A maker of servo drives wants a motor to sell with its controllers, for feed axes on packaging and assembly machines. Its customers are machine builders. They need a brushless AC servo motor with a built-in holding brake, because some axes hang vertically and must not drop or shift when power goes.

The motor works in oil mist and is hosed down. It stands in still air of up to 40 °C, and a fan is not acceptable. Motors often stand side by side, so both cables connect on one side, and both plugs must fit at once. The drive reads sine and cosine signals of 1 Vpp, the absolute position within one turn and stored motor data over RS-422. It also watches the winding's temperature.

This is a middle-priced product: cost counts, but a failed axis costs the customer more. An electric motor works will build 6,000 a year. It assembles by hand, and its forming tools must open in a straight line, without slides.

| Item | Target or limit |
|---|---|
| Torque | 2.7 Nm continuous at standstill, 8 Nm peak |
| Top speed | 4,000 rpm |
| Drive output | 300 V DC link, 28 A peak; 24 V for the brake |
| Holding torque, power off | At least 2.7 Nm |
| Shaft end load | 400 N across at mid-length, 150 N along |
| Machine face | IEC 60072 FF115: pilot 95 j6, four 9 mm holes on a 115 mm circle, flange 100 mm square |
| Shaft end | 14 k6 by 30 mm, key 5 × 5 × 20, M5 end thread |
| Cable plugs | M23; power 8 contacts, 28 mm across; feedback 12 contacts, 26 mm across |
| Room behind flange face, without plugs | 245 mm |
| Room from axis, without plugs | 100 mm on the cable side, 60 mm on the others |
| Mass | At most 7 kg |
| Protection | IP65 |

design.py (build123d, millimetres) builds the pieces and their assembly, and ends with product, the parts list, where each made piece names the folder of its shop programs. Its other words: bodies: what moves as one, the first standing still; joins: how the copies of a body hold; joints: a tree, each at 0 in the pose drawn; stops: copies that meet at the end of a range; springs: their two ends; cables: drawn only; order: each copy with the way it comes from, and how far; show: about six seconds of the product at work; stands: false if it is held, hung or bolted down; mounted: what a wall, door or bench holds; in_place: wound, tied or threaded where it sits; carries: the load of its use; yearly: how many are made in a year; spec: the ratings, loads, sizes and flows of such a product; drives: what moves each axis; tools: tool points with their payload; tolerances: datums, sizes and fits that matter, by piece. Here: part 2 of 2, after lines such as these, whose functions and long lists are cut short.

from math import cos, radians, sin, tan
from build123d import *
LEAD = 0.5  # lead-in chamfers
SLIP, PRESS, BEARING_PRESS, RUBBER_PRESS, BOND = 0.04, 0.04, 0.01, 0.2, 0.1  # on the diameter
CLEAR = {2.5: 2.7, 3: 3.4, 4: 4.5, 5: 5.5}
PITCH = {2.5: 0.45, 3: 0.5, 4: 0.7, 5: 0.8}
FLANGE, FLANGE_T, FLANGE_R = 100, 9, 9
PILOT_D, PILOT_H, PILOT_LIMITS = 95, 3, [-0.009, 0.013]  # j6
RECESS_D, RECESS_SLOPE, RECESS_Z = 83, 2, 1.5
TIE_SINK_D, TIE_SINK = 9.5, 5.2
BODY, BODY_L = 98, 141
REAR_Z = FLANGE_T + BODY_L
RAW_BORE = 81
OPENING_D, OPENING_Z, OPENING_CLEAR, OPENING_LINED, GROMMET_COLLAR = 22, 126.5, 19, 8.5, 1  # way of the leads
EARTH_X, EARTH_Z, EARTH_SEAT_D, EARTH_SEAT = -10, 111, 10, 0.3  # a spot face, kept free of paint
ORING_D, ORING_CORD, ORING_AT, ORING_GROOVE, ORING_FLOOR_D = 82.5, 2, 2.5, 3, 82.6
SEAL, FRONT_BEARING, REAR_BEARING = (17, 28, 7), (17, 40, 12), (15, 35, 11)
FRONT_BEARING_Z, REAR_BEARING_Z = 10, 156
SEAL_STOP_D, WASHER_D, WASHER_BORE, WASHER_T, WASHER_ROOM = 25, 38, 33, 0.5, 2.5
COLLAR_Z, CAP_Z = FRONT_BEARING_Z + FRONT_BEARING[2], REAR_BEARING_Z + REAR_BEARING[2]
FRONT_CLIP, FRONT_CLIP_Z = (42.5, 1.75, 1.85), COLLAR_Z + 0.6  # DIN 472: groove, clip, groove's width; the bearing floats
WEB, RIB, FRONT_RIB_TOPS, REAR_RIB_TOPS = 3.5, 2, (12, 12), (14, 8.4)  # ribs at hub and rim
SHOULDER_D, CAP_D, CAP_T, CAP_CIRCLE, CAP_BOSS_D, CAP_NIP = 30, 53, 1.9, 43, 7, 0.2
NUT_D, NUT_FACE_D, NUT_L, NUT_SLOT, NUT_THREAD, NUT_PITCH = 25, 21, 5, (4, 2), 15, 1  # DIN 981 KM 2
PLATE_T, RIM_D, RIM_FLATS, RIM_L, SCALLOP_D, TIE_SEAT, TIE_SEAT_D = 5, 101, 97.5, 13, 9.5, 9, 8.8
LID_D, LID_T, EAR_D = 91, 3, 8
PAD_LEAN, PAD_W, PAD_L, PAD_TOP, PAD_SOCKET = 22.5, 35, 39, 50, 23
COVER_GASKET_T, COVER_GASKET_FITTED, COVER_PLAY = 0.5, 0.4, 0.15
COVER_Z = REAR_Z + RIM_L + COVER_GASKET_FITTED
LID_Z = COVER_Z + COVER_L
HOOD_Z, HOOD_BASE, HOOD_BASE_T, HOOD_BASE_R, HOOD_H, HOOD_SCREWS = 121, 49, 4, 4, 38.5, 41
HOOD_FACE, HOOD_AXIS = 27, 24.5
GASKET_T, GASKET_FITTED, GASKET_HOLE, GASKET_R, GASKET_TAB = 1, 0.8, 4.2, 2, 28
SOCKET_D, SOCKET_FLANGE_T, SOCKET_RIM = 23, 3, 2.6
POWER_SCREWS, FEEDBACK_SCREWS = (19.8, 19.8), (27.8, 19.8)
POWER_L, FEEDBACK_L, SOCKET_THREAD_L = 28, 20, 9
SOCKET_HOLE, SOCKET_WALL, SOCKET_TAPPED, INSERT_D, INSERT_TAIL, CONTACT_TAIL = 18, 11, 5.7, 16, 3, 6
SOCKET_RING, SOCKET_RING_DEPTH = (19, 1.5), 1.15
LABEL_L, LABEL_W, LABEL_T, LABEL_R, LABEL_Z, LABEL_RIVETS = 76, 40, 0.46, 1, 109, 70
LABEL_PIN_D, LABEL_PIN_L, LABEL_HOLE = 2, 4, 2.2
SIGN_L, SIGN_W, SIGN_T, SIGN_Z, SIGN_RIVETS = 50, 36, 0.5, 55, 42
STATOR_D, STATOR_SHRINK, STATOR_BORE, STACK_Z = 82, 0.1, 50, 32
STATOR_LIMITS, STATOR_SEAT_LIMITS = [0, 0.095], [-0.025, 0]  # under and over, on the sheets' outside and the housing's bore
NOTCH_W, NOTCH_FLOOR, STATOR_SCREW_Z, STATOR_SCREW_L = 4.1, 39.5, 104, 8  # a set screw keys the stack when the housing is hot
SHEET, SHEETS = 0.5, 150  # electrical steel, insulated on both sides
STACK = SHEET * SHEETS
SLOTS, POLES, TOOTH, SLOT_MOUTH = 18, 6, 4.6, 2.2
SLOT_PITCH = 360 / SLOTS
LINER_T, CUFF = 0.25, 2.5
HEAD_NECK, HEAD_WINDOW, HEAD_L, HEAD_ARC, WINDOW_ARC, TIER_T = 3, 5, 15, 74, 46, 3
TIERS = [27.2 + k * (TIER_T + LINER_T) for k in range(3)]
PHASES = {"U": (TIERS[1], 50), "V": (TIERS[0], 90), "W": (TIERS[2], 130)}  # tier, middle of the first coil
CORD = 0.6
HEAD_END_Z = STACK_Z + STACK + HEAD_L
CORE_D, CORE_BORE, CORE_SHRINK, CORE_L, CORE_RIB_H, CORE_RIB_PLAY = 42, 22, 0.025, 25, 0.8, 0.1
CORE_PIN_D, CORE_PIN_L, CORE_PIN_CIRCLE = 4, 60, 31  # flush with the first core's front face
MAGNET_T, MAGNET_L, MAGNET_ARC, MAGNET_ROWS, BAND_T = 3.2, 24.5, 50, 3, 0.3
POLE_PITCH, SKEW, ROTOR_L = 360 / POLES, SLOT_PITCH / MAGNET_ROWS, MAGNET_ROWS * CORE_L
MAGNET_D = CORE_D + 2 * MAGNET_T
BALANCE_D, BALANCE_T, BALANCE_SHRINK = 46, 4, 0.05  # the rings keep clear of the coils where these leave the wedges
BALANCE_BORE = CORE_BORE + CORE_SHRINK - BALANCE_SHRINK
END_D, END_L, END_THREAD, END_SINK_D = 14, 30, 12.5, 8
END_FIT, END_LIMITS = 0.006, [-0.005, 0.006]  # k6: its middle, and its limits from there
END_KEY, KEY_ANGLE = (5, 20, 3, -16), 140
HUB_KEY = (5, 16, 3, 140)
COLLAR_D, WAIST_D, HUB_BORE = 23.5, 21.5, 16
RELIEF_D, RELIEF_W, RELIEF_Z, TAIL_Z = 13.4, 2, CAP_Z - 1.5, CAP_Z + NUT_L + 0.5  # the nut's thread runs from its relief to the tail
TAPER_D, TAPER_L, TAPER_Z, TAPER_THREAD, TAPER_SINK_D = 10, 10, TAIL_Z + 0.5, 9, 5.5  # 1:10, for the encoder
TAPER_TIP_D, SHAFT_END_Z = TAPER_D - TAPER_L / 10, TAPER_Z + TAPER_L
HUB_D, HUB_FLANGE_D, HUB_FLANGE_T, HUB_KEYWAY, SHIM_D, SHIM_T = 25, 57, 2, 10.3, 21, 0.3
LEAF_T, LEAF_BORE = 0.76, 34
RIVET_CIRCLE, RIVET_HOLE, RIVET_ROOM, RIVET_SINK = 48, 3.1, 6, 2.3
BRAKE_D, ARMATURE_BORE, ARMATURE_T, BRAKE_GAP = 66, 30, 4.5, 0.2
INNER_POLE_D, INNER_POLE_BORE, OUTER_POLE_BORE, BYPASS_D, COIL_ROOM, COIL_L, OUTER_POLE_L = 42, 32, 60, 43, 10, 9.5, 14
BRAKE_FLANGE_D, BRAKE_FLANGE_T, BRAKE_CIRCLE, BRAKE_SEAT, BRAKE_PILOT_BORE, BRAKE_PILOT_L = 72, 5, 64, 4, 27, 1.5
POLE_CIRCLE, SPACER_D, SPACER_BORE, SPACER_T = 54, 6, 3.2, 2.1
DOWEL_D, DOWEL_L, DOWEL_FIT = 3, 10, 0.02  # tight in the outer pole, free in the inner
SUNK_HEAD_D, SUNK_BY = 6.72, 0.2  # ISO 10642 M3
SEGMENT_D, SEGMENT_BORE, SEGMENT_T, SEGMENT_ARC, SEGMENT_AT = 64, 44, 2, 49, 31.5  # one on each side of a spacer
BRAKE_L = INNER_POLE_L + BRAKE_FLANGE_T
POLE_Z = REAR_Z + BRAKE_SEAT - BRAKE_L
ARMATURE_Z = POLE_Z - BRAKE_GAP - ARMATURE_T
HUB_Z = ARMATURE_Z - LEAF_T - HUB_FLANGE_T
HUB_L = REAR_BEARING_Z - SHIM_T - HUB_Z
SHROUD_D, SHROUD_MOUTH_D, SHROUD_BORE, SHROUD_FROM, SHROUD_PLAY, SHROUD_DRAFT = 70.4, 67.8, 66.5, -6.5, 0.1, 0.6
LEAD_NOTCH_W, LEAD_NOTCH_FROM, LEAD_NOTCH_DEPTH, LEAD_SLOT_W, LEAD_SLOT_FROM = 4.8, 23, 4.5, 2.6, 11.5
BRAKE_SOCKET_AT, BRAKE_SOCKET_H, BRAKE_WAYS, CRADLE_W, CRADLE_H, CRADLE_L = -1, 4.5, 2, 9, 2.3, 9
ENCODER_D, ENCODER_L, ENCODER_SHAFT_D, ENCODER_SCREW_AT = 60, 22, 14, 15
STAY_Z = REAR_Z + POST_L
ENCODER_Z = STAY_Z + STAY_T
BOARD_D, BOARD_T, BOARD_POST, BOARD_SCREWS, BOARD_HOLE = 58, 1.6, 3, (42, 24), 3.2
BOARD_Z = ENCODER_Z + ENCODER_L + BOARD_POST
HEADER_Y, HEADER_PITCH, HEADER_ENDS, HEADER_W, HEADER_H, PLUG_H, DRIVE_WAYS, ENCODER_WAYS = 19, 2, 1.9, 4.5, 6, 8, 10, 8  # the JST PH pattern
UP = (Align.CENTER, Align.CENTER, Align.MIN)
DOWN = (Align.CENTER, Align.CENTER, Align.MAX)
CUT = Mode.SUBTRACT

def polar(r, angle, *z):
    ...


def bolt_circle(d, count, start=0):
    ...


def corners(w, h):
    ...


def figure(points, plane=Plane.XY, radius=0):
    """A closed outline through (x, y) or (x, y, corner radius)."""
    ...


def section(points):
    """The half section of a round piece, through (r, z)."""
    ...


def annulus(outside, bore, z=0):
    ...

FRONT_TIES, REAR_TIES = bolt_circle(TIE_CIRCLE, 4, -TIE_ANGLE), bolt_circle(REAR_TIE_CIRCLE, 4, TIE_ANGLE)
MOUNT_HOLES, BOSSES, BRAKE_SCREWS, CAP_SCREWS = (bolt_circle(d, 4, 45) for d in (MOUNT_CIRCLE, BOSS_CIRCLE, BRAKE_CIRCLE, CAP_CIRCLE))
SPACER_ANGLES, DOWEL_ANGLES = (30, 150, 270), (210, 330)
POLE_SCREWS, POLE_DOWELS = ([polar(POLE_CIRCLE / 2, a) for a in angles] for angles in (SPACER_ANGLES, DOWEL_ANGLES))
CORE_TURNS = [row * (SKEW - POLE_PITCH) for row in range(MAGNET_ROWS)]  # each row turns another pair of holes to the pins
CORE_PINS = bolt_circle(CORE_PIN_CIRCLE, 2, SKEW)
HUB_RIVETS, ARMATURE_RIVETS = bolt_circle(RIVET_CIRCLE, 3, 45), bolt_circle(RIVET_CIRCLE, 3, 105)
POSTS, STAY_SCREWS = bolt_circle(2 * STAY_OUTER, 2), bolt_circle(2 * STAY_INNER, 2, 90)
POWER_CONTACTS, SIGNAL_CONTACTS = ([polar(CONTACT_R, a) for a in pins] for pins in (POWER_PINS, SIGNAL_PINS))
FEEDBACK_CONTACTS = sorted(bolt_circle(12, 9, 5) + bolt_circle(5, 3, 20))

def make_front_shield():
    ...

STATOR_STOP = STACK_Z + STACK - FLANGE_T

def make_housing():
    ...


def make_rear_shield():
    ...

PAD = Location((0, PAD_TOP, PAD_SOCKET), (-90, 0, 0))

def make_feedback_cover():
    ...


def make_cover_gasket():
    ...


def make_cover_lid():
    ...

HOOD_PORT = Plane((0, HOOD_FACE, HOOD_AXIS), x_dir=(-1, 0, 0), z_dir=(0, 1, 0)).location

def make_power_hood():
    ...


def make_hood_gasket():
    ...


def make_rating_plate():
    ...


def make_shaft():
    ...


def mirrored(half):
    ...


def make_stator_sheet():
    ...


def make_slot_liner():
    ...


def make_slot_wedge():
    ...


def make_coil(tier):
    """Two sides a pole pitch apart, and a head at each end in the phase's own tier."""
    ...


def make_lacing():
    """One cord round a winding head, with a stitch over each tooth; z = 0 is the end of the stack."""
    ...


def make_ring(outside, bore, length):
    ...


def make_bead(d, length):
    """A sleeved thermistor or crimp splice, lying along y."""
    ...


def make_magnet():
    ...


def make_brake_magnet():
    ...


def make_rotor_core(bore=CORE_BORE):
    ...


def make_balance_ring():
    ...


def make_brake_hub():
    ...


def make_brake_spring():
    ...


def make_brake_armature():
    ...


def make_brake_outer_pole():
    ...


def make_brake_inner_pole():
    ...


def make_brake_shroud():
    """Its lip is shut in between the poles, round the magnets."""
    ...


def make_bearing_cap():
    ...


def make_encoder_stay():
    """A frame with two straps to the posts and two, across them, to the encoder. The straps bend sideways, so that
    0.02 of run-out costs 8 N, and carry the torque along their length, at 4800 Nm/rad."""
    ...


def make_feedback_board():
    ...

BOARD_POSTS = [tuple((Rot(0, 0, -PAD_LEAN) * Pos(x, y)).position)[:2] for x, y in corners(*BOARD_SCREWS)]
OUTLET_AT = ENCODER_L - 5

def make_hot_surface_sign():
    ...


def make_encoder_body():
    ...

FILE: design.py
def make_encoder_shaft():
    mouth, floor = TAPER_Z - ENCODER_Z, SHAFT_END_Z - ENCODER_Z + 1
    with BuildPart() as shaft:
        revolve(section([(TAPER_D / 2, mouth), (ENCODER_SHAFT_D / 2, mouth), (ENCODER_SHAFT_D / 2, ENCODER_L), (4, ENCODER_L),
                         (4, ENCODER_SCREW_AT), (CLEAR[4] / 2, ENCODER_SCREW_AT), (CLEAR[4] / 2, floor),
                         ((TAPER_D - (floor - mouth) / 10) / 2, floor)]), Axis.Z)
    return shaft.part


def make_header(ways, height=HEADER_H):
    with BuildPart() as header:
        Box(ways * HEADER_PITCH + HEADER_ENDS, HEADER_W, height, align=UP)
        with Locations((0, 0, 1.5)):
            Box(ways * HEADER_PITCH + 0.9, 3.5, HEADER_H, align=UP, mode=CUT)
            Box(4, 3, HEADER_H, align=(Align.CENTER, Align.MAX, Align.MIN), mode=CUT)
    return header.part


def make_plug(ways):
    with BuildPart() as plug:
        with Locations((0, 0, 1.5)):
            Box(ways * HEADER_PITCH + 0.9, 3.5 + PRESS, PLUG_H - 1.5, align=UP)
            Box(4, 2.25, PLUG_H - 1.5, align=(Align.CENTER, Align.MAX, Align.MIN))
    return plug.part


def make_socket_flange(screws):
    bore, cord = SOCKET_RING
    with BuildPart() as flange:
        extrude(figure(corners(*(pitch + 2 * SOCKET_RIM for pitch in screws)), radius=SOCKET_RIM), SOCKET_FLANGE_T)
        Cylinder(SOCKET_HOLE / 2 - 0.1, 2, align=DOWN)
        Hole(INSERT_D / 2)
        extrude(annulus(bore + 2 * cord + 1, bore), SOCKET_RING_DEPTH, mode=CUT)
        with Locations(*corners(*screws)):
            Hole(CLEAR[2.5] / 2)
    return flange.part


def make_socket_shell(length):
    """Its end carries the M23 x 1 thread for the cable's nut."""
    r, thread = SOCKET_D / 2, length - SOCKET_THREAD_L
    with BuildPart() as shell:
        revolve(section([(INSERT_D / 2, SOCKET_FLANGE_T), (r - 0.2, SOCKET_FLANGE_T), (r - 0.2, thread - 2), (r - 0.9, thread - 1.7),
                         (r - 0.9, thread - 0.6), (r, thread), (r, length - 0.7), (r - 0.7, length), (r - 1.5, length),
                         (r - 1.5, length - 12), (INSERT_D / 2, length - 12)]), Axis.Z)
        with Locations((0, r - 1.8, length - 12)):
            Box(2, 1.2, 10, align=UP)
    return shell.part


def make_socket_insert(length, contacts):
    with BuildPart() as insert:
        with Locations((0, 0, -INSERT_TAIL)):
            Cylinder(INSERT_D / 2, length - 12 + INSERT_TAIL, align=UP)
        for d, spots in contacts.items():
            with Locations(*spots):
                Hole(d / 2)
    return insert.part


def make_contact(d, length):
    with BuildPart() as contact:
        revolve(section([(0, -CONTACT_TAIL), (d / 2 + 0.4, -CONTACT_TAIL), (d / 2 + 0.4, -INSERT_TAIL), (d / 2, -INSERT_TAIL),
                         (d / 2, length - 3, 0.4 * d), (0, length - 3)]), Axis.Z)
    return contact.part


LUG_T, LUG_L, LUG_BARREL, LOCK_T, CONICAL_T = 0.8, 12, 3.6, 0.7, 1


def make_earth_lug():
    with BuildPart() as lug:
        Cylinder(4, LUG_T, align=UP)
        Box(LUG_L, 3, LUG_T, align=(Align.MIN, Align.CENTER, Align.MIN))
        with Locations(Location((LUG_L, 0, LUG_BARREL / 2 + 0.2), (0, 90, 0))):
            Cylinder(LUG_BARREL / 2, 6, align=DOWN)
        Hole(4.3 / 2)
    return lug.part


def make_grommet(hole, bore, wall):
    """Its collar lies on z = 0."""
    with BuildPart() as grommet:
        extrude(annulus(hole + RUBBER_PRESS, bore, -wall), wall)
        extrude(annulus(hole + 2 * GROMMET_COLLAR, bore), GROMMET_COLLAR)
    return grommet.part


def make_bearing_ring(size, outer):
    bore, outside, width = size
    split_d = bore + 0.32 * (outside - bore)
    with BuildPart() as ring:
        extrude(annulus(outside, split_d + 0.1) if outer else annulus(split_d, bore), width)
        rims = ring.edges().filter_by(GeomType.CIRCLE).sort_by(SortBy.RADIUS)
        chamfer(rims[-2:] if outer else rims[:2], LEAD)
    return ring.part


def make_shaft_seal():
    """Its open side faces the driven machine."""
    r0, r1, width = SEAL[0] / 2, (SEAL[1] + RUBBER_PRESS) / 2, SEAL[2]
    with BuildPart() as seal:
        revolve(section([(r1, 0, 0.4), (r1, width), (r0 + 0.8, width), (r0 + 0.8, 3.5), (r0 - 0.1, 1.8), (r0 - 0.1, 1.4),
                         (r0 + 0.9, 0.3), (r0 + 2.6, 0.3, 0.5), (r0 + 2.6, width - 2, 0.5), (r1 - 1.8, width - 2, 0.5),
                         (r1 - 1.8, 0, 0.4)]), Axis.Z)
    return seal.part


def make_wave_washer():
    """Three waves, 4 high when free; drawn squeezed nearly to their room"""
    rise = (WASHER_ROOM - WASHER_T + 0.3) / 2
    rims = [Edge.make_spline([Vector(polar(r, a, rise * (1 + cos(radians(3 * a))))) for a in range(0, 360, 10)], periodic=True)
            for r in (WASHER_BORE / 2, WASHER_D / 2)]
    with BuildPart() as washer:
        add(Solid.extrude(Face.make_surface_from_curves(*rims), (0, 0, WASHER_T)))
    return washer.part


def make_circlip(clip):
    d, thickness, _ = clip
    with BuildPart() as circlip:
        extrude(annulus(d, d - 5), thickness)
        with Locations(*mirrored([(d / 2 - 2.5, 2.7)])):
            Cylinder(1.8, thickness, align=UP)
            Hole(0.8)
        Box(d, 2.4, thickness, align=(Align.MIN, Align.CENTER, Align.MIN), mode=CUT)
    return circlip.part


def make_lock_nut():
    width, depth = NUT_SLOT
    with BuildPart() as nut:
        revolve(section([(NUT_THREAD / 2, 0), (NUT_FACE_D / 2, 0), (NUT_D / 2, 1.2), (NUT_D / 2, NUT_L), (NUT_THREAD / 2, NUT_L)]), Axis.Z)
        with PolarLocations(NUT_D / 2, 4):
            Box(2 * depth, width, NUT_L, align=UP, mode=CUT)
    return nut.part


def make_pin(d, length, bore=0):
    with BuildPart() as pin:
        Cylinder(d / 2, length, align=UP)
        chamfer(pin.edges().filter_by(GeomType.CIRCLE), d / 10)
        if bore:
            Hole(bore / 2)
    return pin.part


def make_oring(bore, cord):
    with BuildPart() as ring:
        Torus((bore + cord) / 2, cord / 2)
    return ring.part


def make_key(key):
    width, length, *_ = key
    with BuildPart() as part:
        with BuildSketch(Plane.YZ):
            SlotOverall(length, width + BEARING_PRESS, rotation=90)
        extrude(amount=width)
    return part.part


def make_screw(d, length):
    head, key = {2.5: (4.5, 2), 3: (5.5, 2.5), 4: (7, 3), 5: (8.5, 4)}[d]
    with BuildPart() as screw:
        Cylinder(head / 2, d, align=UP)
        Cylinder(d / 2, length, align=DOWN)
        ends = screw.edges().filter_by(GeomType.CIRCLE).sort_by(Axis.Z)
        chamfer([ends[0], ends[-1]], d / 10)
        with BuildSketch(Plane.XY.offset(d)):
            RegularPolygon(key / 2, 6, major_radius=False)
        extrude(amount=-0.55 * d, mode=CUT)
    return screw.part


def make_sunk_screw(d, length):
    with BuildPart() as screw:
        revolve(section([(0, 0), (SUNK_HEAD_D / 2, 0), (d / 2, (d - SUNK_HEAD_D) / 2), (d / 2, d / 10 - length), (0.4 * d, -length), (0, -length)]), Axis.Z)
        with BuildSketch():
            RegularPolygon(d / 3, 6, major_radius=False)
        extrude(amount=-0.44 * d, mode=CUT)
    return screw.part


def make_set_screw(d, length):
    with BuildPart() as screw:
        Cylinder(d / 2, length, align=DOWN)
        chamfer(screw.edges().sort_by(Axis.Z)[0], 0.12 * d)
        with BuildSketch():
            RegularPolygon(d / 4, 6, major_radius=False)
        extrude(amount=-d / 2, mode=CUT)
    return screw.part


def make_rivet(d, head_d, head_h, grip, heads=2):
    with BuildPart() as rivet:
        with BuildSketch(Plane.XZ):
            with BuildLine():
                TangentArc((0, head_h), (head_d / 2, 0), tangent=(1, 0))
                Polyline((head_d / 2, 0), (0, 0), (0, head_h))
            make_face()
        revolve(axis=Axis.Z)
        if heads == 2:
            mirror(about=Plane.XY.offset(-grip / 2))
        Cylinder(d / 2, grip, align=DOWN)
    return rivet.part


# Places
MOTOR = Plane((0, 0, FLANGE / 2), x_dir=(-1, 0, 0), z_dir=(0, 1, 0)).location
ROTOR = MOTOR * Rot(0, 0, KEY_ANGLE)
STATOR = MOTOR * Pos(0, 0, STACK_Z + STACK / 2)
HEADS = [STATOR * Rot(turn, 0, 0) * Pos(0, 0, STACK / 2) for turn in (180, 0)]
HOOD = Pos(0, HOOD_Z, (FLANGE + BODY) / 2 + GASKET_FITTED)
COVER = MOTOR * Location((0, 0, COVER_Z), (0, 0, -PAD_LEAN))
POWER, FEEDBACK = HOOD * HOOD_PORT, COVER * PAD
LABEL = MOTOR * Location((-BODY / 2, 0, LABEL_Z), (0, -90, 0))
SIGN = MOTOR * Location((0, BODY / 2, SIGN_Z), (-90, 0, 0))
EARTH = MOTOR * Location((EARTH_X, BODY / 2 - EARTH_SEAT + LOCK_T, EARTH_Z), (-90, 0, 0))
BOARD = MOTOR * Location((0, 0, BOARD_Z), (0, 0, -PAD_LEAN))
DRIVE_HEADER, ENCODER_HEADER = (BOARD * Rot(0, 0, turn) * Pos(0, HEADER_Y, BOARD_T) for turn in (0, 180))
BRAKE = MOTOR * Pos(0, 0, POLE_Z)
BRAKE_SOCKET = BRAKE * Location((0, SHROUD_D / 2 + BOND, BRAKE_SOCKET_AT), (-90, 0, 0))
BEAD_D, BEAD_L, BEAD_R, STAR_ANGLE = 3, 8, 35, 0  # on the rear winding head
STAR = MOTOR * Rot(0, 0, STAR_ANGLE) * Pos(BEAD_R, 0, HEAD_END_Z + BEAD_D / 2)
SENSOR_D, SENSOR_L = 2.5, 5  # one is buried in each tier of the rear head, against that phase's first coil
SENSORS = {phase: HEADS[1] * Rot(0, 0, first - HEAD_ARC / 2) * Location((tier + TIER_T / 2, -SENSOR_D / 2, HEAD_NECK + 1 + SENSOR_L / 2), (90, 0, 0))
           for phase, (tier, first) in PHASES.items()}
MAGNET_PLACES = [ROTOR * Location((0, 0, STACK_Z + (row + 0.5) * CORE_L), (0, 0, k * POLE_PITCH + row * SKEW))
                 for row in range(MAGNET_ROWS) for k in range(POLES)]
HUB_GRIP, ARMATURE_GRIP = HUB_FLANGE_T + LEAF_T, ARMATURE_T - RIVET_SINK + LEAF_T

if __name__ == "__main__":
    stator_sheet, liner, wedge = make_stator_sheet(), make_slot_liner(), make_slot_wedge()
    coils = {phase: [STATOR * Rot(0, 0, first + 120 * k) * coil for coil in [make_coil(tier)] for k in range(3)]
             for phase, (tier, first) in PHASES.items()}
    inner_paper, outer_paper = (make_ring(2 * r, 2 * (r - LINER_T), HEAD_L - HEAD_NECK) for r in TIERS[1:])
    lacing, magnet, balance_ring, sensor = make_lacing(), make_magnet(), make_balance_ring(), make_bead(SENSOR_D, SENSOR_L)
    core, core_pin = make_rotor_core(), make_pin(CORE_PIN_D + PRESS, CORE_PIN_L, 0.6 * CORE_PIN_D)
    oring, socket_ring = make_oring(ORING_D, ORING_CORD), make_oring(*SOCKET_RING)
    front_screw, rear_screw, hood_screw, cover_screw = make_screw(5, 16), make_screw(5, 20), make_screw(4, 14), make_screw(3, 60)
    short_screw, cap_screw, small_screw, socket_screw = make_screw(4, 8), make_screw(3, 8), make_screw(3, 6), make_screw(2.5, 8)
    hub_rivet, armature_rivet = make_rivet(3, 5.3, 1.8, HUB_GRIP), make_rivet(3, 5.3, 1.8, ARMATURE_GRIP)
    drive_rivet = make_rivet(LABEL_PIN_D + PRESS, 3.5, 1.3, LABEL_PIN_L, heads=1)
    segment, spacer = make_brake_magnet(), make_ring(SPACER_D, SPACER_BORE, SPACER_T)
    dowel, pole_screw = make_pin(DOWEL_D, DOWEL_L), make_sunk_screw(3, 10)
    power_pin, signal_pin, feedback_pin = make_contact(2, POWER_L), make_contact(1, POWER_L), make_contact(1, FEEDBACK_L)
    assembly = Compound(children=[
        MOTOR * Pos(0, 0, FLANGE_T) * make_housing(),  # Housing-1
        MOTOR * make_front_shield(),  # Front shield-1
        MOTOR * Pos(0, 0, REAR_Z) * make_rear_shield(),  # Rear shield-1
        COVER * make_feedback_cover(),  # Feedback cover-1
        COVER * Pos(0, 0, -COVER_GASKET_FITTED) * make_cover_gasket(),  # Cover gasket-1
        MOTOR * Pos(0, 0, LID_Z) * make_cover_lid(),  # Cover lid-1
        *[MOTOR * Location((x, y, TIE_SINK), (180, 0, 0)) * front_screw for x, y in FRONT_TIES],  # Front screw
        *[MOTOR * Pos(x, y, REAR_Z + TIE_SEAT) * rear_screw for x, y in REAR_TIES],  # Rear screw
        *[MOTOR * Pos(x, y, LID_Z + LID_T) * cover_screw for x, y in BOSSES],  # Cover screw
        *[MOTOR * Pos(0, 0, z) * oring for z in (FLANGE_T + ORING_AT, REAR_Z - ORING_AT, LID_Z - ORING_AT)],  # Spigot O-ring
        LABEL * make_rating_plate(),  # Rating plate-1
        SIGN * make_hot_surface_sign(),  # Hot surface sign-1
        *[LABEL * Pos(x, y, LABEL_T) * drive_rivet for x, y in bolt_circle(LABEL_RIVETS, 2)],  # Drive rivet
        *[SIGN * Pos(x, y, SIGN_T) * drive_rivet for x, y in bolt_circle(SIGN_RIVETS, 2, 90)],  # Drive rivet

        *[MOTOR * Pos(0, 0, STACK_Z + k * SHEET) * stator_sheet for k in range(SHEETS)],  # Stator sheet
        *[STATOR * Rot(0, 0, k * SLOT_PITCH) * liner for k in range(SLOTS)],  # Slot liner
        *[STATOR * Rot(0, 0, k * SLOT_PITCH) * wedge for k in range(SLOTS)],  # Slot wedge
        *coils["U"],  # Coil U
        *coils["V"],  # Coil V
        *coils["W"],  # Coil W
        *[head * Pos(0, 0, HEAD_NECK) * inner_paper for head in HEADS],  # Inner phase separator
        *[head * Pos(0, 0, HEAD_NECK) * outer_paper for head in HEADS],  # Outer phase separator
        *[head * lacing for head in HEADS],  # Lacing cord
        *[place * sensor for place in SENSORS.values()],  # Thermistor
        STAR * make_bead(BEAD_D, BEAD_L),  # Star point-1
        MOTOR * Location((0, NOTCH_FLOOR + STATOR_SCREW_L, STATOR_SCREW_Z), (-90, 0, 0)) * make_set_screw(4, STATOR_SCREW_L),  # Stator screw-1
        MOTOR * Location((0, BODY / 2, OPENING_Z), (-90, 0, 0)) * make_grommet(OPENING_D, OPENING_CLEAR, OPENING_LINED),  # Lead grommet-1

        ROTOR * make_shaft(),  # Shaft-1
        ROTOR * Pos(END_D / 2 - END_KEY[2], 0, END_KEY[3]) * make_key(END_KEY),  # Shaft key-1
        *[ROTOR * Location((0, 0, STACK_Z + row * CORE_L), (0, 0, turn)) * core for row, turn in enumerate(CORE_TURNS)],  # Rotor core
        *[ROTOR * Pos(x, y, STACK_Z) * core_pin for x, y in CORE_PINS],  # Core pin
        *[place * magnet for place in MAGNET_PLACES[::2]],  # North magnet
        *[place * magnet for place in MAGNET_PLACES[1::2]],  # South magnet
        ROTOR * Pos(0, 0, STACK_Z) * make_ring(MAGNET_D + 2 * BAND_T, MAGNET_D, ROTOR_L),  # Rotor band-1
        ROTOR * Pos(0, 0, STACK_Z - BALANCE_T) * balance_ring,  # Balance ring-1
        ROTOR * Pos(0, 0, STACK_Z + ROTOR_L) * balance_ring,  # Balance ring-2
        MOTOR * Pos(0, 0, RECESS_Z) * make_shaft_seal(),  # Shaft seal-1
        MOTOR * Pos(0, 0, FRONT_BEARING_Z - WASHER_ROOM) * make_wave_washer(),  # Wave washer-1
        ROTOR * Pos(0, 0, FRONT_BEARING_Z) * make_bearing_ring(FRONT_BEARING, False),  # Front bearing inner-1
        MOTOR * Pos(0, 0, FRONT_BEARING_Z) * make_bearing_ring(FRONT_BEARING, True),  # Front bearing outer-1
        ROTOR * Pos(0, 0, REAR_BEARING_Z) * make_bearing_ring(REAR_BEARING, False),  # Rear bearing inner-1
        MOTOR * Pos(0, 0, REAR_BEARING_Z) * make_bearing_ring(REAR_BEARING, True),  # Rear bearing outer-1
        ROTOR * Pos(0, 0, CAP_Z) * make_lock_nut(),  # Lock nut-1
        MOTOR * Pos(0, 0, CAP_Z) * make_bearing_cap(),  # Bearing cap-1
        *[MOTOR * Pos(x, y, CAP_Z + CAP_T) * cap_screw for x, y in CAP_SCREWS],  # Cap screw
        MOTOR * Pos(0, 0, FRONT_CLIP_Z) * make_circlip(FRONT_CLIP),  # Front circlip-1

        ROTOR * Pos(0, 0, HUB_Z) * make_brake_hub(),  # Brake hub-1
        ROTOR * Pos(HUB_BORE / 2 - HUB_KEY[2], 0, HUB_KEY[3]) * make_key(HUB_KEY),  # Hub key-1
        ROTOR * Pos(0, 0, HUB_Z + HUB_L) * make_ring(SHIM_D, REAR_BEARING[0] + 0.1, SHIM_T),  # Gap shim-1
        ROTOR * Pos(0, 0, HUB_Z + HUB_FLANGE_T) * make_brake_spring(),  # Brake spring-1
        ROTOR * Pos(0, 0, ARMATURE_Z) * make_brake_armature(),  # Brake armature-1
        *[ROTOR * Pos(x, y, ARMATURE_Z) * hub_rivet for x, y in HUB_RIVETS],  # Hub rivet
        *[ROTOR * Pos(x, y, ARMATURE_Z + ARMATURE_T - RIVET_SINK) * armature_rivet for x, y in ARMATURE_RIVETS],  # Armature rivet
        BRAKE * make_brake_inner_pole(),  # Brake inner pole-1
        BRAKE * make_brake_outer_pole(),  # Brake outer pole-1
        *[BRAKE * Location((0, 0, OUTER_POLE_L + BOND / 4), (0, 0, a + side * SEGMENT_AT)) * segment
          for a in SPACER_ANGLES for side in (-1, 1)],  # Brake magnet
        *[BRAKE * Pos(x, y, OUTER_POLE_L) * spacer for x, y in POLE_SCREWS],  # Pole spacer
        *[BRAKE * Pos(x, y, COIL_ROOM + 0.3) * dowel for x, y in POLE_DOWELS],  # Pole dowel
        *[BRAKE * Pos(x, y, BRAKE_L - SUNK_BY) * pole_screw for x, y in POLE_SCREWS],  # Pole screw
        BRAKE * Pos(0, 0, COIL_ROOM - COIL_L) * make_ring(OUTER_POLE_BORE - BOND, INNER_POLE_D + 2 * BOND, COIL_L),  # Brake coil-1
        BRAKE * make_brake_shroud(),  # Brake shroud-1
        BRAKE_SOCKET * make_header(BRAKE_WAYS, BRAKE_SOCKET_H),  # Brake socket-1
        BRAKE_SOCKET * make_plug(BRAKE_WAYS),  # Brake plug-1
        *[MOTOR * Pos(x, y, REAR_Z + BRAKE_SEAT + WEB) * short_screw for x, y in BRAKE_SCREWS],  # Brake screw

        MOTOR * Pos(0, 0, ENCODER_Z) * make_encoder_body(),  # Encoder body-1
        ROTOR * Pos(0, 0, ENCODER_Z) * make_encoder_shaft(),  # Encoder shaft-1
        ROTOR * Pos(0, 0, ENCODER_Z + ENCODER_SCREW_AT) * make_screw(4, 12),  # Encoder screw-1
        MOTOR * Pos(0, 0, STAY_Z) * make_encoder_stay(),  # Encoder stay-1
        *[MOTOR * Location((x, y, STAY_Z), (180, 0, 0)) * small_screw for x, y in STAY_SCREWS],  # Stay screw
        *[MOTOR * Pos(x, y, ENCODER_Z) * small_screw for x, y in POSTS],  # Stay screw
        BOARD * make_feedback_board(),  # Feedback board-1
        *[BOARD * Pos(x, y, BOARD_T) * small_screw for x, y in corners(*BOARD_SCREWS)],  # Board screw
        DRIVE_HEADER * make_header(DRIVE_WAYS),  # Drive header-1
        DRIVE_HEADER * make_plug(DRIVE_WAYS),  # Drive plug-1
        ENCODER_HEADER * make_header(ENCODER_WAYS),  # Encoder header-1
        ENCODER_HEADER * make_plug(ENCODER_WAYS),  # Encoder plug-1

        HOOD * make_power_hood(),  # Power hood-1
        HOOD * Pos(0, 0, -GASKET_FITTED) * make_hood_gasket(),  # Hood gasket-1
        *[HOOD * Pos(x, y, HOOD_BASE_T) * hood_screw for x, y in corners(HOOD_SCREWS, HOOD_SCREWS)],  # Hood screw
        EARTH * make_earth_lug(),  # Earth lug-1
        EARTH * Pos(0, 0, -LOCK_T) * make_ring(8, 4.3, LOCK_T),  # Earth washer-1
        EARTH * Pos(0, 0, LUG_T) * make_ring(9, 4.3, CONICAL_T),  # Earth conical washer-1
        EARTH * Pos(0, 0, LUG_T + CONICAL_T) * make_screw(4, 10),  # Earth screw-1
        POWER * make_socket_flange(POWER_SCREWS),  # Power socket flange-1
        POWER * make_socket_shell(POWER_L),  # Power socket shell-1
        POWER * make_socket_insert(POWER_L, {2: POWER_CONTACTS, 1: SIGNAL_CONTACTS}),  # Power socket insert-1
        *[POWER * Pos(x, y) * power_pin for x, y in POWER_CONTACTS],  # Power contact
        *[POWER * Pos(x, y) * signal_pin for x, y in SIGNAL_CONTACTS],  # Signal contact
        FEEDBACK * make_socket_flange(FEEDBACK_SCREWS),  # Feedback socket flange-1
        FEEDBACK * make_socket_shell(FEEDBACK_L),  # Feedback socket shell-1
        FEEDBACK * make_socket_insert(FEEDBACK_L, {1: FEEDBACK_CONTACTS}),  # Feedback socket insert-1
        *[FEEDBACK * Pos(x, y) * feedback_pin for x, y in FEEDBACK_CONTACTS],  # Feedback contact
        *[port * Pos(0, 0, SOCKET_RING_DEPTH / 2) * socket_ring for port in (POWER, FEEDBACK)],  # Socket O-ring
        *[POWER * Pos(x, y, SOCKET_FLANGE_T) * socket_screw for x, y in corners(*POWER_SCREWS)],  # Socket screw
        *[FEEDBACK * Pos(x, y, SOCKET_FLANGE_T) * socket_screw for x, y in corners(*FEEDBACK_SCREWS)],  # Socket screw
    ])


def copies(name, count, first=1):
    return [f"{name}-{k}" for k in range(first, first + count)]


def point(place, *xyz):
    return [round(v, 3) for v in (place * Pos(*xyz)).position]


def way(place, *xyz):
    return [round(v, 4) for v in ((place * Pos(*xyz)).position - place.position).normalized()]


def put(names, side, travel):
    return {"put": [names] if isinstance(names, str) else names, "from": side, "travel": travel}


def wire(d, colour, *stations):
    """A lead through (place, point, heading) stations."""
    return {"d": d, "finish": f"{colour} plastic", "through": [["frame", point(place, *at), way(place, *to)] for place, at, to in stations]}


def made(folder, material, finish, **more):
    return {"folder": folder, "material": material, "finish": finish, **more}


def bought(name, material, finish, grams, **more):
    return {"bought": name, "material": material, "finish": finish, "grams": grams, **more}


FRONT, REAR, ABOVE, RIGHT = [0, -1, 0], [0, 1, 0], [0, 0, 1], [1, 0, 0]
BLACK = "#3c3a40 paint"
COILS = [f"Coil {phase}-{k}" for phase in "WUV" for k in (1, 2, 3)]
STATOR_SHEETS, CORES, SEGMENTS = copies("Stator sheet", SHEETS), copies("Rotor core", MAGNET_ROWS), copies("Brake magnet", 2 * len(SPACER_ANGLES))
MAGNETS = [f"{pole} {name}" for name in copies("magnet", len(MAGNET_PLACES) // 2) for pole in ("North", "South")]
POWER_SOCKET = "M23 flange socket, 8 contacts, 630 V 30 A"
FEEDBACK_SOCKET = "M23 flange socket, 12 signal contacts"
ENCODER = "optical sine-cosine encoder 60 mm, single turn absolute, 5 V 0.1 A, 1:10 taper, 120 C"

# Leads
PHASE_LEAD, LINK, SMALL_LEAD, SIGNAL_LEAD, SENSOR_LEAD = 2.2, 1.4, 1.2, 1, 0.9
RISING, REARWARD, FORWARD = (0, 1, 0), (0, 0, 1), (0, 0, -1)


def on_head(r, angle, z, sense=1):
    """A station that runs round the winding head."""
    return MOTOR, polar(r, angle, z), polar(sense, angle + 90, 0)


def into_socket(contact, z, bend):
    """Up under the hood at z, and round into a contact of the power socket."""
    (x, y), z = contact, z - HOOD_Z - HOOD_FACE
    return (POWER, (x, y - bend, z), RISING), (POWER, (x, y, z + bend), REARWARD), (POWER, (x, y, -CONTACT_TAIL), REARWARD)


def phase_wires(phase, colour, start, contact, end):
    """From the socket through the phase's three coils to the star point."""
    tier, first = PHASES[phase]
    r, z, sense = tier + TIER_T / 2, HEAD_END_Z + PHASE_LEAD / 2, 1 if end < STAR_ANGLE else -1
    lead = wire(PHASE_LEAD, colour, (MOTOR, polar(r + 1, start, z), RISING), (MOTOR, (contact[0], BODY / 2, z), RISING), *into_socket(contact, z, 10))
    links = [wire(LINK, colour, *(on_head(r, first + 120 * k + a, HEAD_END_Z - 9) for a in (HEAD_ARC / 2, 60, 120 - HEAD_ARC / 2))) for k in (0, 1)]
    star = wire(LINK, colour, on_head(r + 0.5, end, HEAD_END_Z + LINK / 2, sense), on_head(r + 0.5, end + sense * 9, HEAD_END_Z + LINK, sense),
                (STAR, (0, -sense * BEAD_L / 2, 0), (0, sense, 0)))
    return [lead, *links, star]


def sensor_lead(phase, sense, *onward):
    """Out of a phase's thermistor, over the lacing, and on round the winding head."""
    tier, first = PHASES[phase]
    start = SENSORS[phase], (0, SENSOR_L / 2, -sense * SENSOR_LEAD / 2), RISING
    return [start, on_head(tier + TIER_T / 2, first - HEAD_ARC / 2 - 2 + sense * 9, HEAD_END_Z + CORD + SENSOR_LEAD / 2, sense), *onward]


def backward(stations):
    return [(place, at, [-v for v in to]) for place, at, to in reversed(stations)]


def sensor_wires():
    """From the socket through the three thermistors in series, and back."""
    low, high, (left, right) = HEAD_END_Z + CORD + SENSOR_LEAD / 2, HEAD_END_Z + PHASE_LEAD + 1, SIGNAL_CONTACTS[::3]
    runs = [sensor_lead("W", 1)[:1] + [(MOTOR, (-2, RAW_BORE / 2, high), RISING), *into_socket(left, OPENING_Z + 2, 7)],
            sensor_lead("W", -1, on_head(TIERS[1], 72, low, -1), *backward(sensor_lead("V", 1))),
            sensor_lead("V", -1, *backward(sensor_lead("U", 1))),
            sensor_lead("U", -1)[:1] + [on_head(TIERS[2], a, high) for a in (22, 45, 68)]
            + [(MOTOR, (6.5, RAW_BORE / 2, high + 0.5), RISING), *into_socket(right, OPENING_Z + 2, 7)]]
    return [wire(SENSOR_LEAD, "white", *run) for run in runs]


def brake_wires(colour, x, contact):
    """From the coil through the pole's notch to the socket on the shroud, and from its plug to the power socket."""
    beside = x * SMALL_LEAD / HEADER_PITCH
    return [wire(SMALL_LEAD, colour, (BRAKE, (beside, LEAD_NOTCH_FROM + 3, COIL_ROOM), REARWARD), (BRAKE, (beside, BRAKE_D / 2 - 3, OUTER_POLE_L), RISING),
                 (BRAKE, (beside, BRAKE_D / 2, OUTER_POLE_L), RISING), (BRAKE, (beside, BRAKE_D / 2 + 4, COIL_ROOM), FORWARD),
                 (BRAKE_SOCKET, (x, -HEADER_W / 2, 0.8), RISING)),
            wire(SMALL_LEAD, colour, (BRAKE_SOCKET, (x, 0, PLUG_H), (0, 0, 1)), *into_socket(contact, POLE_Z + BRAKE_SOCKET_AT + 1.5, 6))]


def pins(ways):
    return [(k - (ways - 1) / 2) * HEADER_PITCH for k in range(ways)]


def out_of_plug(header, x, reach):
    """Up from a plug on the board, and over the board's edge."""
    return (header, (x, 0, PLUG_H), REARWARD), (header, (x, reach / 2, PLUG_H + 6), RISING), (header, (x, reach, PLUG_H), FORWARD)


CABLES = [
    *phase_wires("U", "black", 75, POWER_CONTACTS[1], -60),
    *phase_wires("V", "brown", 95, POWER_CONTACTS[2], -40),
    *phase_wires("W", "grey", 103, POWER_CONTACTS[3], 24),
    wire(PHASE_LEAD, "green", (EARTH, (LUG_L, 0, LUG_BARREL / 2 + 0.2), (1, 0, 0)), (EARTH, (LUG_L + 8, 0, 10), (0, 0, 1)),
         (EARTH, (LUG_L + 6, -12, 25), (-0.4, -1, 0.25)), (POWER, (*POWER_CONTACTS[0], -CONTACT_TAIL), REARWARD)),
    *[lead for pole in zip(("red", "blue"), pins(BRAKE_WAYS), SIGNAL_CONTACTS[1:3]) for lead in brake_wires(*pole)],
    *sensor_wires(),
    *[wire(SIGNAL_LEAD, "grey", *out_of_plug(ENCODER_HEADER, x, 16), (ENCODER_HEADER, (x, 16, -6), FORWARD),
           (BOARD, (-x, -ENCODER_D / 2 - 0.5, ENCODER_Z + OUTLET_AT - BOARD_Z), RISING)) for x in pins(ENCODER_WAYS)],
    *[wire(SIGNAL_LEAD, "orange", *out_of_plug(DRIVE_HEADER, x, 15 - v / 3), (FEEDBACK, (u, v - 6, HEADER_Y + 15 - v / 3 - PAD_TOP), RISING),
           (FEEDBACK, (u, v, -CONTACT_TAIL), (0, 0, 1))) for x, (u, v) in zip(pins(DRIVE_WAYS), FEEDBACK_CONTACTS[1:])],
]

product = {
    "name": "AC servo motor with holding brake, 2.7 Nm, 4000 rpm",
    "yearly": 6000,
    "pieces": {
        "Housing": made("housing", "aluminium 6063-T6", BLACK),
        "Front shield": made("front_shield", "aluminium A380", "aluminium"),  # its face is bare and its rim painted black
        "Rear shield": made("rear_shield", "aluminium A380", BLACK),
        "Feedback cover": made("feedback_cover", "aluminium A380", BLACK),
        "Cover lid": made("cover_lid", "aluminium A380", BLACK),
        "Power hood": made("power_hood", "aluminium A380", BLACK),
        "Hood gasket": made("hood_gasket", "rubber NBR", "black rubber"),
        "Cover gasket": made("cover_gasket", "rubber NBR", "black rubber"),
        "Rating plate": made("rating_plate", "aluminium 1050-H14", "#55535c paint"),
        "Shaft": made("shaft", "steel C45", "steel", threads=[
            {"male": True, "d": NUT_THREAD, "pitch": NUT_PITCH, "from": [0, 0, TAIL_Z], "to": [0, 0, RELIEF_Z + RELIEF_W]}]),
        "Stator sheet": made("stator_sheet", "electrical steel M400-50A", "steel"),
        "Rotor core": made("rotor_core", "sintered steel", "steel"),
        "Slot liner": made("slot_liner", "PET", "white plastic"),
        "Slot wedge": made("slot_wedge", "PET", "white plastic"),
        "Balance ring": made("balance_ring", "brass C360", "brass"),
        "Brake hub": made("brake_hub", "free-cutting steel 11SMnPb30", "blackened steel"),
        "Brake spring": made("brake_spring", "stainless spring steel 301", "stainless steel", flexible=True),
        "Brake armature": made("brake_armature", "free-cutting steel 11SMnPb30", "steel"),
        "Brake inner pole": made("brake_inner_pole", "free-cutting steel 11SMnPb30", "zinc steel"),
        "Brake outer pole": made("brake_outer_pole", "free-cutting steel 11SMnPb30", "zinc steel"),
        "Brake shroud": made("brake_shroud", "PPS-GF40", "black plastic"),
        "Bearing cap": made("bearing_cap", "structural steel S355", "zinc steel"),
        "Encoder stay": made("encoder_stay", "stainless spring steel 301", "stainless steel"),
        "Feedback board": made("feedback_board", "FR4", "green plastic"),
        **{f"Coil {phase}": bought(f"enamelled copper wire 1.06 mm, class F, 22 turns, phase {phase}", "copper", "copper", 48) for phase in PHASES},
        "Inner phase separator": bought("aramid paper tape 0.25 x 12 x 190", "card", "#e8dcb0 plastic", 0.5),
        "Outer phase separator": bought("aramid paper tape 0.25 x 12 x 210", "card", "#e8dcb0 plastic", 0.6),
        "Lacing cord": bought("polyester lacing cord 1.2 x 0.6", "fabric", "white plastic", 1),
        "Thermistor": bought("PTC thermistor 130 C, DIN 44081, sleeved", "PET", "blue plastic", 0.1),
        "Star point": bought("insulated crimp splice 4 mm2", "copper", "yellow plastic", 0.3),
        **{f"{pole} magnet": bought(f"arc magnet NdFeB N35SH, R24.2 x R21 x 24.5, 50 degrees, {pole.lower()} pole outside", "steel", "nickel", 11.5)
           for pole in ("North", "South")},
        "Rotor band": bought("glass fibre banding tape with epoxy, 0.3 mm", "fabric", "#d8c890 plastic", 6),
        "Brake magnet": bought("segment magnet NdFeB N38SH, R32 x R22 x 2, 49 degrees, axial, north pole forward", "steel", "nickel", 3.5),
        "Brake coil": bought("potted brake coil 24 V 0.6 A, 810 turns of 0.265, leads from its back", "copper", "copper", 70),
        "Pole spacer": bought("ground spacer washer 6 x 3.2 x 2.1 +-0.005, A4", "stainless steel 316", "stainless steel", 0.3),
        "Pole dowel": {"bought": "ISO2338 3x10", "material": "stainless steel 316", "finish": "stainless steel"},
        "Pole screw": {"bought": "ISO10642 M3x10", "material": "stainless steel 316", "finish": "stainless steel"},
        "Brake socket": bought("keyed 2-pole header, 2 mm pitch, side solder tags, 2 A, 125 C", "PA6-GF30", "white plastic", 0.2),
        "Brake plug": bought("keyed 2-pole crimp plug, 2 mm pitch, 2 A, 125 C", "PA6-GF30", "white plastic", 0.2),
        "Lead grommet": bought("silicone grommet 22 x 19", "silicone", "black rubber", 1.5),
        **{f"{end} bearing {ring}": bought(f"ball bearing {size}-2Z, two shields, greased for life", "bearing steel 100Cr6", "steel", grams)
           for end, size, masses in (("Front", 6203, (20, 45)), ("Rear", 6202, (14, 31))) for ring, grams in zip(("inner", "outer"), masses)},
        "Shaft seal": bought("radial lip seal DIN 3760 A 17 x 28 x 7 FKM", "rubber FKM", "#7a4248 rubber", 6),
        "Wave washer": bought("wave spring washer 38 x 33 x 0.5, 80 N as fitted", "spring steel", "blackened steel", 1, flexible=True),
        "Lock nut": bought("lock nut DIN 981 KM 2, M15 x 1", "steel C45", "steel", 10, threads=[
            {"male": False, "d": NUT_THREAD, "pitch": NUT_PITCH, "from": [0, 0, 0], "to": [0, 0, NUT_L]}]),
        "Gap shim": bought("shim ring DIN 988 15 x 21 x 0.3, picked from 0.1 to 0.5 in steps of 0.05", "spring steel", "steel", 0.4),
        "Core pin": bought("coiled spring pin ISO 8750 4 x 60", "spring steel", "blackened steel", 3.6),
        "Front circlip": bought("circlip DIN 472 40 x 1.75", "spring steel", "blackened steel", 4.5, flexible=True),
        "Shaft key": bought("parallel key DIN 6885 A 5 x 5 x 20", "steel C45", "steel", 4),
        "Hub key": bought("parallel key DIN 6885 A 5 x 5 x 16", "steel C45", "steel", 3),
        "Spigot O-ring": {"bought": f"ORING {ORING_D}x{ORING_CORD}"},
        "Socket O-ring": {"bought": "ORING 19x1.5"},
        **{f"{name} screw": {"bought": f"ISO4762 {size}", "finish": "blackened steel"} for name, size in {
            "Front": "M5x16", "Rear": "M5x20", "Hood": "M4x14", "Brake": "M4x8", "Encoder": "M4x12",
            "Cap": "M3x8", "Stay": "M3x6", "Board": "M3x6"}.items()},
        **{f"{name} screw": {"bought": f"ISO4762 {size}", "finish": "zinc steel"} for name, size in {
            "Cover": "M3x60", "Socket": "M2.5x8", "Earth": "M4x10"}.items()},
        "Stator screw": {"bought": "ISO4026 M4x8"},
        "Hub rivet": {"bought": f"RIVET 3x{HUB_GRIP:g}"},
        "Armature rivet": {"bought": f"RIVET 3x{ARMATURE_GRIP:g}"},
        "Drive rivet": bought("grooved pin with round head ISO 8746 2 x 4", "stainless steel 304", "stainless steel", 0.2),
        "Hot surface sign": bought("hot-surface sign ISO 7010 W017, black on yellow, aluminium plate 50 x 36 x 0.5, two 2.2 holes 42 apart",
                                   "aluminium 1050-H14", "#f0c020 paint", 2.4),
        "Earth lug": bought("crimp ring terminal M4, 1.5 mm2", "copper", "tin", 1),
        "Earth washer": bought("toothed lock washer DIN 6798 A 4.3", "spring steel", "zinc steel", 0.2),
        "Earth conical washer": bought("conical spring washer DIN 6796 4, drawn pressed flat", "spring steel", "zinc steel", 0.4),
        "Encoder body": bought(ENCODER, "aluminium 6061-T6", "aluminium", 150, threads=[
            {"male": False, "d": 3, "pitch": PITCH[3], "from": [x, y, z], "to": [x, y, z + deep]}
            for spots, z, deep in ((STAY_SCREWS, 0, 8), (BOARD_POSTS, ENCODER_L + BOARD_POST, -8)) for x, y in spots]),
        "Encoder shaft": bought(ENCODER, "stainless steel 304", "stainless steel", 20),
        "Drive header": bought("10-pole connector to the JST PH pattern, header, 2 A, 125 C", "PA6-GF30", "white plastic", 0.6),
        "Drive plug": bought("10-pole connector to the JST PH pattern, crimp plug, 2 A, 125 C", "PA6-GF30", "white plastic", 0.5),
        "Encoder header": bought("8-pole connector to the JST PH pattern, header, 2 A, 125 C", "PA6-GF30", "white plastic", 0.5),
        "Encoder plug": bought("8-pole connector to the JST PH pattern, crimp plug, 2 A, 125 C", "PA6-GF30", "white plastic", 0.4),
        "Power socket flange": bought(POWER_SOCKET, "zinc", BLACK, 8),
        "Power socket shell": bought(POWER_SOCKET, "brass C360", "nickel", 32),
        "Power socket insert": bought(POWER_SOCKET, "PA6-GF30 V0", "black plastic", 5),
        "Power contact": bought(POWER_SOCKET, "brass C360", "gold", 1),
        "Signal contact": bought(POWER_SOCKET, "brass C360", "gold", 0.3),
        "Feedback socket flange": bought(FEEDBACK_SOCKET, "zinc", BLACK, 8),
        "Feedback socket shell": bought(FEEDBACK_SOCKET, "brass C360", "nickel", 17),
        "Feedback socket insert": bought(FEEDBACK_SOCKET, "PA6-GF30 V0", "black plastic", 3),
        "Feedback contact": bought(FEEDBACK_SOCKET, "brass C360", "gold", 0.2),
    },
    "bodies": {
        "frame": ["Housing-1"],
        "rotor": ["Shaft-1", "Shaft key-1", *CORES, *copies("Core pin", 2), *MAGNETS, "Rotor band-1", *copies("Balance ring", 2),
                  "Front bearing inner-1", "Rear bearing inner-1", "Lock nut-1", "Gap shim-1", "Brake hub-1", "Hub key-1",
                  "Brake spring-1", *copies("Hub rivet", 3), "Encoder shaft-1", "Encoder screw-1"],
        "armature": ["Brake armature-1", *copies("Armature rivet", 3)],
    },
    "joins": [
        # The stator's sheets are bonded by their varnish; liners, wedges and winding by the impregnating resin.
        # The lock nut and all screws but the earth screw go in with thread locker, which is not listed
        *[[a, b, "glue"] for a, b in zip(STATOR_SHEETS, STATOR_SHEETS[1:])],
        *[[sheet, "Housing-1", "press"] for sheet in STATOR_SHEETS],
        *[[liner, STATOR_SHEETS[SHEETS // 2], "glue"] for liner in copies("Slot liner", SLOTS)],
        *[[f"Coil {phase}-{k + 1}", f"Slot {piece}-{round((first + 120 * k + side) / SLOT_PITCH) % SLOTS + 1}", "glue"]
          for phase, (_, first) in PHASES.items() for k in range(3) for side in (-30, 30) for piece in ("liner", "wedge")],
        *[[f"{side} phase separator-{k}", "Coil U-1", "glue"] for side in ("Inner", "Outer") for k in (1, 2)],
        *[[cord, "Coil W-1", "tie"] for cord in copies("Lacing cord", 2)],
        *[[f"Thermistor-{k + 1}", f"Coil {phase}-1", "glue"] for k, phase in enumerate(PHASES)], ["Star point-1", "Coil W-3", "glue"],
        *[[piece, "Shaft-1", "press"] for piece in (*CORES, *copies("Balance ring", 2), "Front bearing inner-1",
                                                    "Rear bearing inner-1", "Shaft key-1", "Hub key-1")],
        *[[pin, name, "press"] for pin in copies("Core pin", 2) for name in CORES],
        *[[name, CORES[k // POLES], "glue"] for k, name in enumerate(MAGNETS)],
        *[["Rotor band-1", name, "glue"] for name in MAGNETS],
        # The brake's magnets and shroud stick to one pole only, with silicone, which yields to the steel's growth.
        *[[piece, "Brake outer pole-1", "glue"] for piece in (*SEGMENTS, "Brake coil-1", "Brake shroud-1")],
        *[[pin, "Brake outer pole-1", "press"] for pin in copies("Pole dowel", 2)],
        ["Shaft seal-1", "Front shield-1", "press"], ["Brake socket-1", "Brake shroud-1", "glue"],
        *[[rivet, "Housing-1", "press"] for rivet in copies("Drive rivet", 4)],
        *[[f"{name} header-1", "Feedback board-1", "solder"] for name in ("Drive", "Encoder")],
        # The plugs have friction latches and are undone by hand
        *[[f"{name} plug-1", f"{name} header-1", "press"] for name in ("Drive", "Encoder")], ["Brake plug-1", "Brake socket-1", "press"],
    ],
    # The shrink fits of stator, rotor cores and balance rings stay tight at these limits when the motor is hot.
    # Pilot and shaft end have the limits of their standards.
    "tolerances": {name: {"features": [{"at": [d / 2, 0, z], "size": limits} for d, z, limits in fits]} for name, *fits in (
        ("Housing", (STATOR_D, STATOR_STOP / 2, STATOR_SEAT_LIMITS)), ("Stator sheet", (STATOR_D + STATOR_SHRINK, SHEET / 2, STATOR_LIMITS)),
        ("Shaft", (CORE_BORE + CORE_SHRINK, STACK_Z + ROTOR_L / 2, "js5"), (END_D + END_FIT, -END_L / 10, END_LIMITS)),
        ("Balance ring", (BALANCE_BORE, BALANCE_T / 2, "H7")), ("Front shield", (PILOT_D, -PILOT_H / 2, PILOT_LIMITS)))},
    "joints": [
        {"name": "shaft", "type": "hinge", "on": "frame", "moves": "rotor", "at": point(MOTOR, 0, 0, 0), "axis": FRONT},
        {"name": "brake", "type": "slide", "on": "rotor", "moves": "armature", "at": point(MOTOR, 0, 0, ARMATURE_Z), "axis": REAR,
         "range": [0, BRAKE_GAP]},
    ],
    "stops": [{"joint": "brake", "at": BRAKE_GAP, "between": ["Brake armature-1", "Brake outer pole-1"]},
              {"joint": "brake", "at": 0, "between": ["Brake armature-1", "Brake spring-1"]}],
    "springs": [{"copy": "Brake spring-1", "from": ["rotor", point(ROTOR, *HUB_RIVETS[0], ARMATURE_Z - LEAF_T)],
                 "to": ["armature", point(ROTOR, *ARMATURE_RIVETS[0], ARMATURE_Z)]}],
    "drives": [{"joint": "shaft", "by": ["Coil U-1", "North magnet-1"], "rated": 2.7, "peak": 8, "speed": 24000, "brake": True}],
    "tools": [{"on": "Shaft-1", "at": point(MOTOR, 0, 0, -END_L / 2), "payload_kg": 40}],
    # All supplies come from the drive controller in its cabinet, which also holds the stop circuit: it slows the shaft,
    # drops the brake's 24 V and cuts the inverter.
    # Inverter, 300 V link, 6.3 A, 28 A peak: power contacts 2 to 4, 1.5 mm2 leads, three coils a phase in series, star point.
    # Earth: power contact 1, 1.5 mm2 lead, lug on a toothed washer in the housing's bare spot face. The socket bonds that
    # contact to its flange, which lies on bare metal of the hood.
    # Brake output, 24 V 0.6 A: signal contacts 2 (plus) and 3, two 0.34 mm2 leads, plug and socket under the lead opening, brake coil.
    # Temperature input, 2.5 V 1 mA: signal contacts 1 and 4, 0.14 mm2 leads, three thermistors in series, one in each phase.
    # Feedback supply, 8 V 0.15 A: feedback socket, ten leads, board (5 V regulator), eight leads, encoder.
    # Sine and cosine leave as two pairs, 1 Vpp into 120 ohms. The board's controller reads the absolute track and the memory, and
    # answers the drive on two RS-422 pairs.
    # The stator's leads are laced to the winding head. All leads in the hood are cut 40 longer than drawn, and the spare lies there
    # The drive limits and fuses each of these supplies.
    "cables": CABLES,
    "order": [
        {"group": "stator", "steps": [
            {"put": STATOR_SHEETS[:1]}, *[put(sheet, REAR, 2) for sheet in STATOR_SHEETS[1:]],
            put(copies("Slot liner", SLOTS), REAR, 80),
            # The wedges are drawn in together with the coils, before the heads are formed.
            put(copies("Slot wedge", SLOTS), REAR, 80), *[{"put": [coil], "in_place": "wound"} for coil in COILS],
            *[{"put": copies(f"{side} phase separator", 2), "in_place": "wound"} for side in ("Inner", "Outer")],
            put([*copies("Thermistor", len(PHASES)), "Star point-1"], REAR, 15),
            {"put": copies("Lacing cord", 2), "in_place": "tied"}]},
        {"group": "brake disc", "steps": [
            {"put": ["Brake hub-1"]}, put("Brake spring-1", REAR, 30), put(copies("Hub rivet", 3), REAR, 35),
            put("Brake armature-1", REAR, 30), put(copies("Armature rivet", 3), REAR, 35)]},
        # The coil's leads are laid through the notch as it goes in, and soldered to the socket. The pole faces are lapped together last.
        {"group": "brake body", "steps": [
            {"put": ["Brake outer pole-1"]}, put(copies("Pole dowel", 2), REAR, 10), put("Brake coil-1", FRONT, 15),
            put("Brake shroud-1", REAR, 30), put(SEGMENTS, REAR, 10), put(copies("Pole spacer", 3), REAR, 10),
            put("Brake inner pole-1", REAR, 25), put(copies("Pole screw", 3), REAR, 15), put("Brake socket-1", ABOVE, 10)]},
        {"group": "rear end", "steps": [
            {"put": ["Rear shield-1"]}, put("Spigot O-ring-2", FRONT, 10), put(["Rear bearing inner-1", "Rear bearing outer-1"], REAR, 20),
            put("Bearing cap-1", REAR, 10), put(copies("Cap screw", 4), REAR, 15),
            put("@brake body", FRONT, 15), put(copies("Brake screw", 4), REAR, 25)]},
        # The first core lies on a flat anvil. The pins are pressed through it until they stand on the anvil, and the other cores onto them.
        {"group": "cores", "steps": [{"put": CORES[:1]}, put(copies("Core pin", 2), REAR, 30), *[put(name, REAR, 40) for name in CORES[1:]]]},
        {"group": "rotor", "steps": [
            {"put": ["Shaft-1"]}, *[put(piece, REAR, 160) for piece in ("Balance ring-1", "@cores", "Balance ring-2")],
            *[put(name, way(place, 1, 0, 0), 10) for name, place in zip(MAGNETS, MAGNET_PLACES)],
            {"put": ["Rotor band-1"], "in_place": "wound"},
            put("Hub key-1", way(ROTOR, 1, 0, 0), 25), put("@brake disc", REAR, 60),
            # The shim is picked from two gauged lengths: armature to the hub's end, and pole faces to the bearing's inner ring,
            # with that ring pushed rearward as the wave washer will push it. The rear end is pressed on by that ring.
            put("Gap shim-1", REAR, 30), put("@rear end", REAR, 60), put("Lock nut-1", REAR, 20)]},
        {"group": "front end", "steps": [
            {"put": ["Front shield-1"]}, put("Spigot O-ring-1", REAR, 15), put("Wave washer-1", REAR, 15),
            put(["Front bearing inner-1", "Front bearing outer-1"], REAR, 20), put("Front circlip-1", REAR, 10)]},
        {"group": "encoder", "steps": [
            {"put": ["Encoder body-1", "Encoder shaft-1"]}, put("Encoder stay-1", FRONT, 10), put(copies("Stay screw", 2), FRONT, 10)]},
        {"group": "board", "steps": [{"put": ["Feedback board-1"]}, put(["Drive header-1", "Encoder header-1"], REAR, 10)]},
        {"group": "cover", "steps": [
            {"put": ["Feedback cover-1"]}, put("Socket O-ring-2", way(FEEDBACK, 0, 0, 1), 10),
            put(["Feedback socket flange-1", "Feedback socket shell-1", "Feedback socket insert-1",
                 *copies("Feedback contact", len(FEEDBACK_CONTACTS))], way(FEEDBACK, 0, 0, 1), 15),
            put(copies("Socket screw", 4, 5), way(FEEDBACK, 0, 0, 1), 30)]},
        # The leads pass through the loose hood; their contacts are crimped and latched before the socket goes on as one unit
        {"group": "hood", "steps": [
            {"put": ["Power hood-1"]}, put("Socket O-ring-1", REAR, 10),
            put(["Power socket flange-1", "Power socket shell-1", "Power socket insert-1", *copies("Power contact", 4),
                 *copies("Signal contact", 4)], REAR, 15),
            put(copies("Socket screw", 4), REAR, 35)]},
        {"group": "lid", "steps": [{"put": ["Cover lid-1"]}, put("Spigot O-ring-3", FRONT, 10)]},
        {"put": ["Housing-1"]},
        # The stator's leads are drawn up through the grommet before the rotor goes in; the brake brings no loose lead.
        put("@stator", FRONT, 120), put("Stator screw-1", ABOVE, 15), put("Lead grommet-1", ABOVE, 15),
        put("@rotor", REAR, 185), put(copies("Rear screw", 4), REAR, 45),
        put("@front end", FRONT, 55), put(copies("Front screw", 4), FRONT, 25), put("Shaft seal-1", FRONT, 45),
        *[put(f"Earth {piece}-1", ABOVE, 15) for piece in ("washer", "lug", "conical washer", "screw")],
        put("Hood gasket-1", ABOVE, 15), put("Brake plug-1", ABOVE, 20), put("@hood", ABOVE, 20), put(copies("Hood screw", 4), ABOVE, 50),
        put("@encoder", REAR, 20), put("Encoder screw-1", REAR, 25), put(copies("Stay screw", 2, 3), REAR, 35),
        put("@board", REAR, 10), put(copies("Board screw", 4), REAR, 15), put("Encoder plug-1", REAR, 10),
        put("Cover gasket-1", REAR, 50), put("@cover", REAR, 50), put("Drive plug-1", REAR, 20),
        put("@lid", REAR, 10), put(copies("Cover screw", 4), REAR, 65),
        put("Rating plate-1", RIGHT, 10), put(copies("Drive rivet", 2), RIGHT, 10),
        put("Hot surface sign-1", ABOVE, 10), put(copies("Drive rivet", 2, 3), ABOVE, 10),
        put("Shaft key-1", way(ROTOR, 1, 0, 0), 10),
    ],
    "show": [{"move": {"shaft": 180}, "seconds": 0.8}, {"move": {"shaft": -90}, "seconds": 1},
             {"move": {"shaft": 1080}, "seconds": 3, "steady": True},
             {"move": {"brake": BRAKE_GAP}, "seconds": 0.6}, {"move": {"brake": 0}, "seconds": 0.6}],
    "carries": [{"on": ["Shaft-1"], "newtons": 400}],
    "stands": False,
    "mounted": ["Front shield-1"],
    # Volts: the inverter's link. Watts: standstill torque times top speed, an upper bound
    "spec": {"grams": 6000, "ip": 65, "volts": 300, "watts": 1130, "mates": [["Front shield-1", "PCD 115"], ["Shaft-1", "M5"]],
             "loads": [{"on": "Shaft-1", "newtons": 400, "way": [0, 0, -1], "at": point(MOTOR, 0, 0, -END_L / 2)},
                       {"on": "Shaft-1", "newtons": 150, "way": REAR, "at": point(MOTOR, 0, 0, -END_L)},
                       {"joint": "shaft", "newton_metres": 8}]},
}
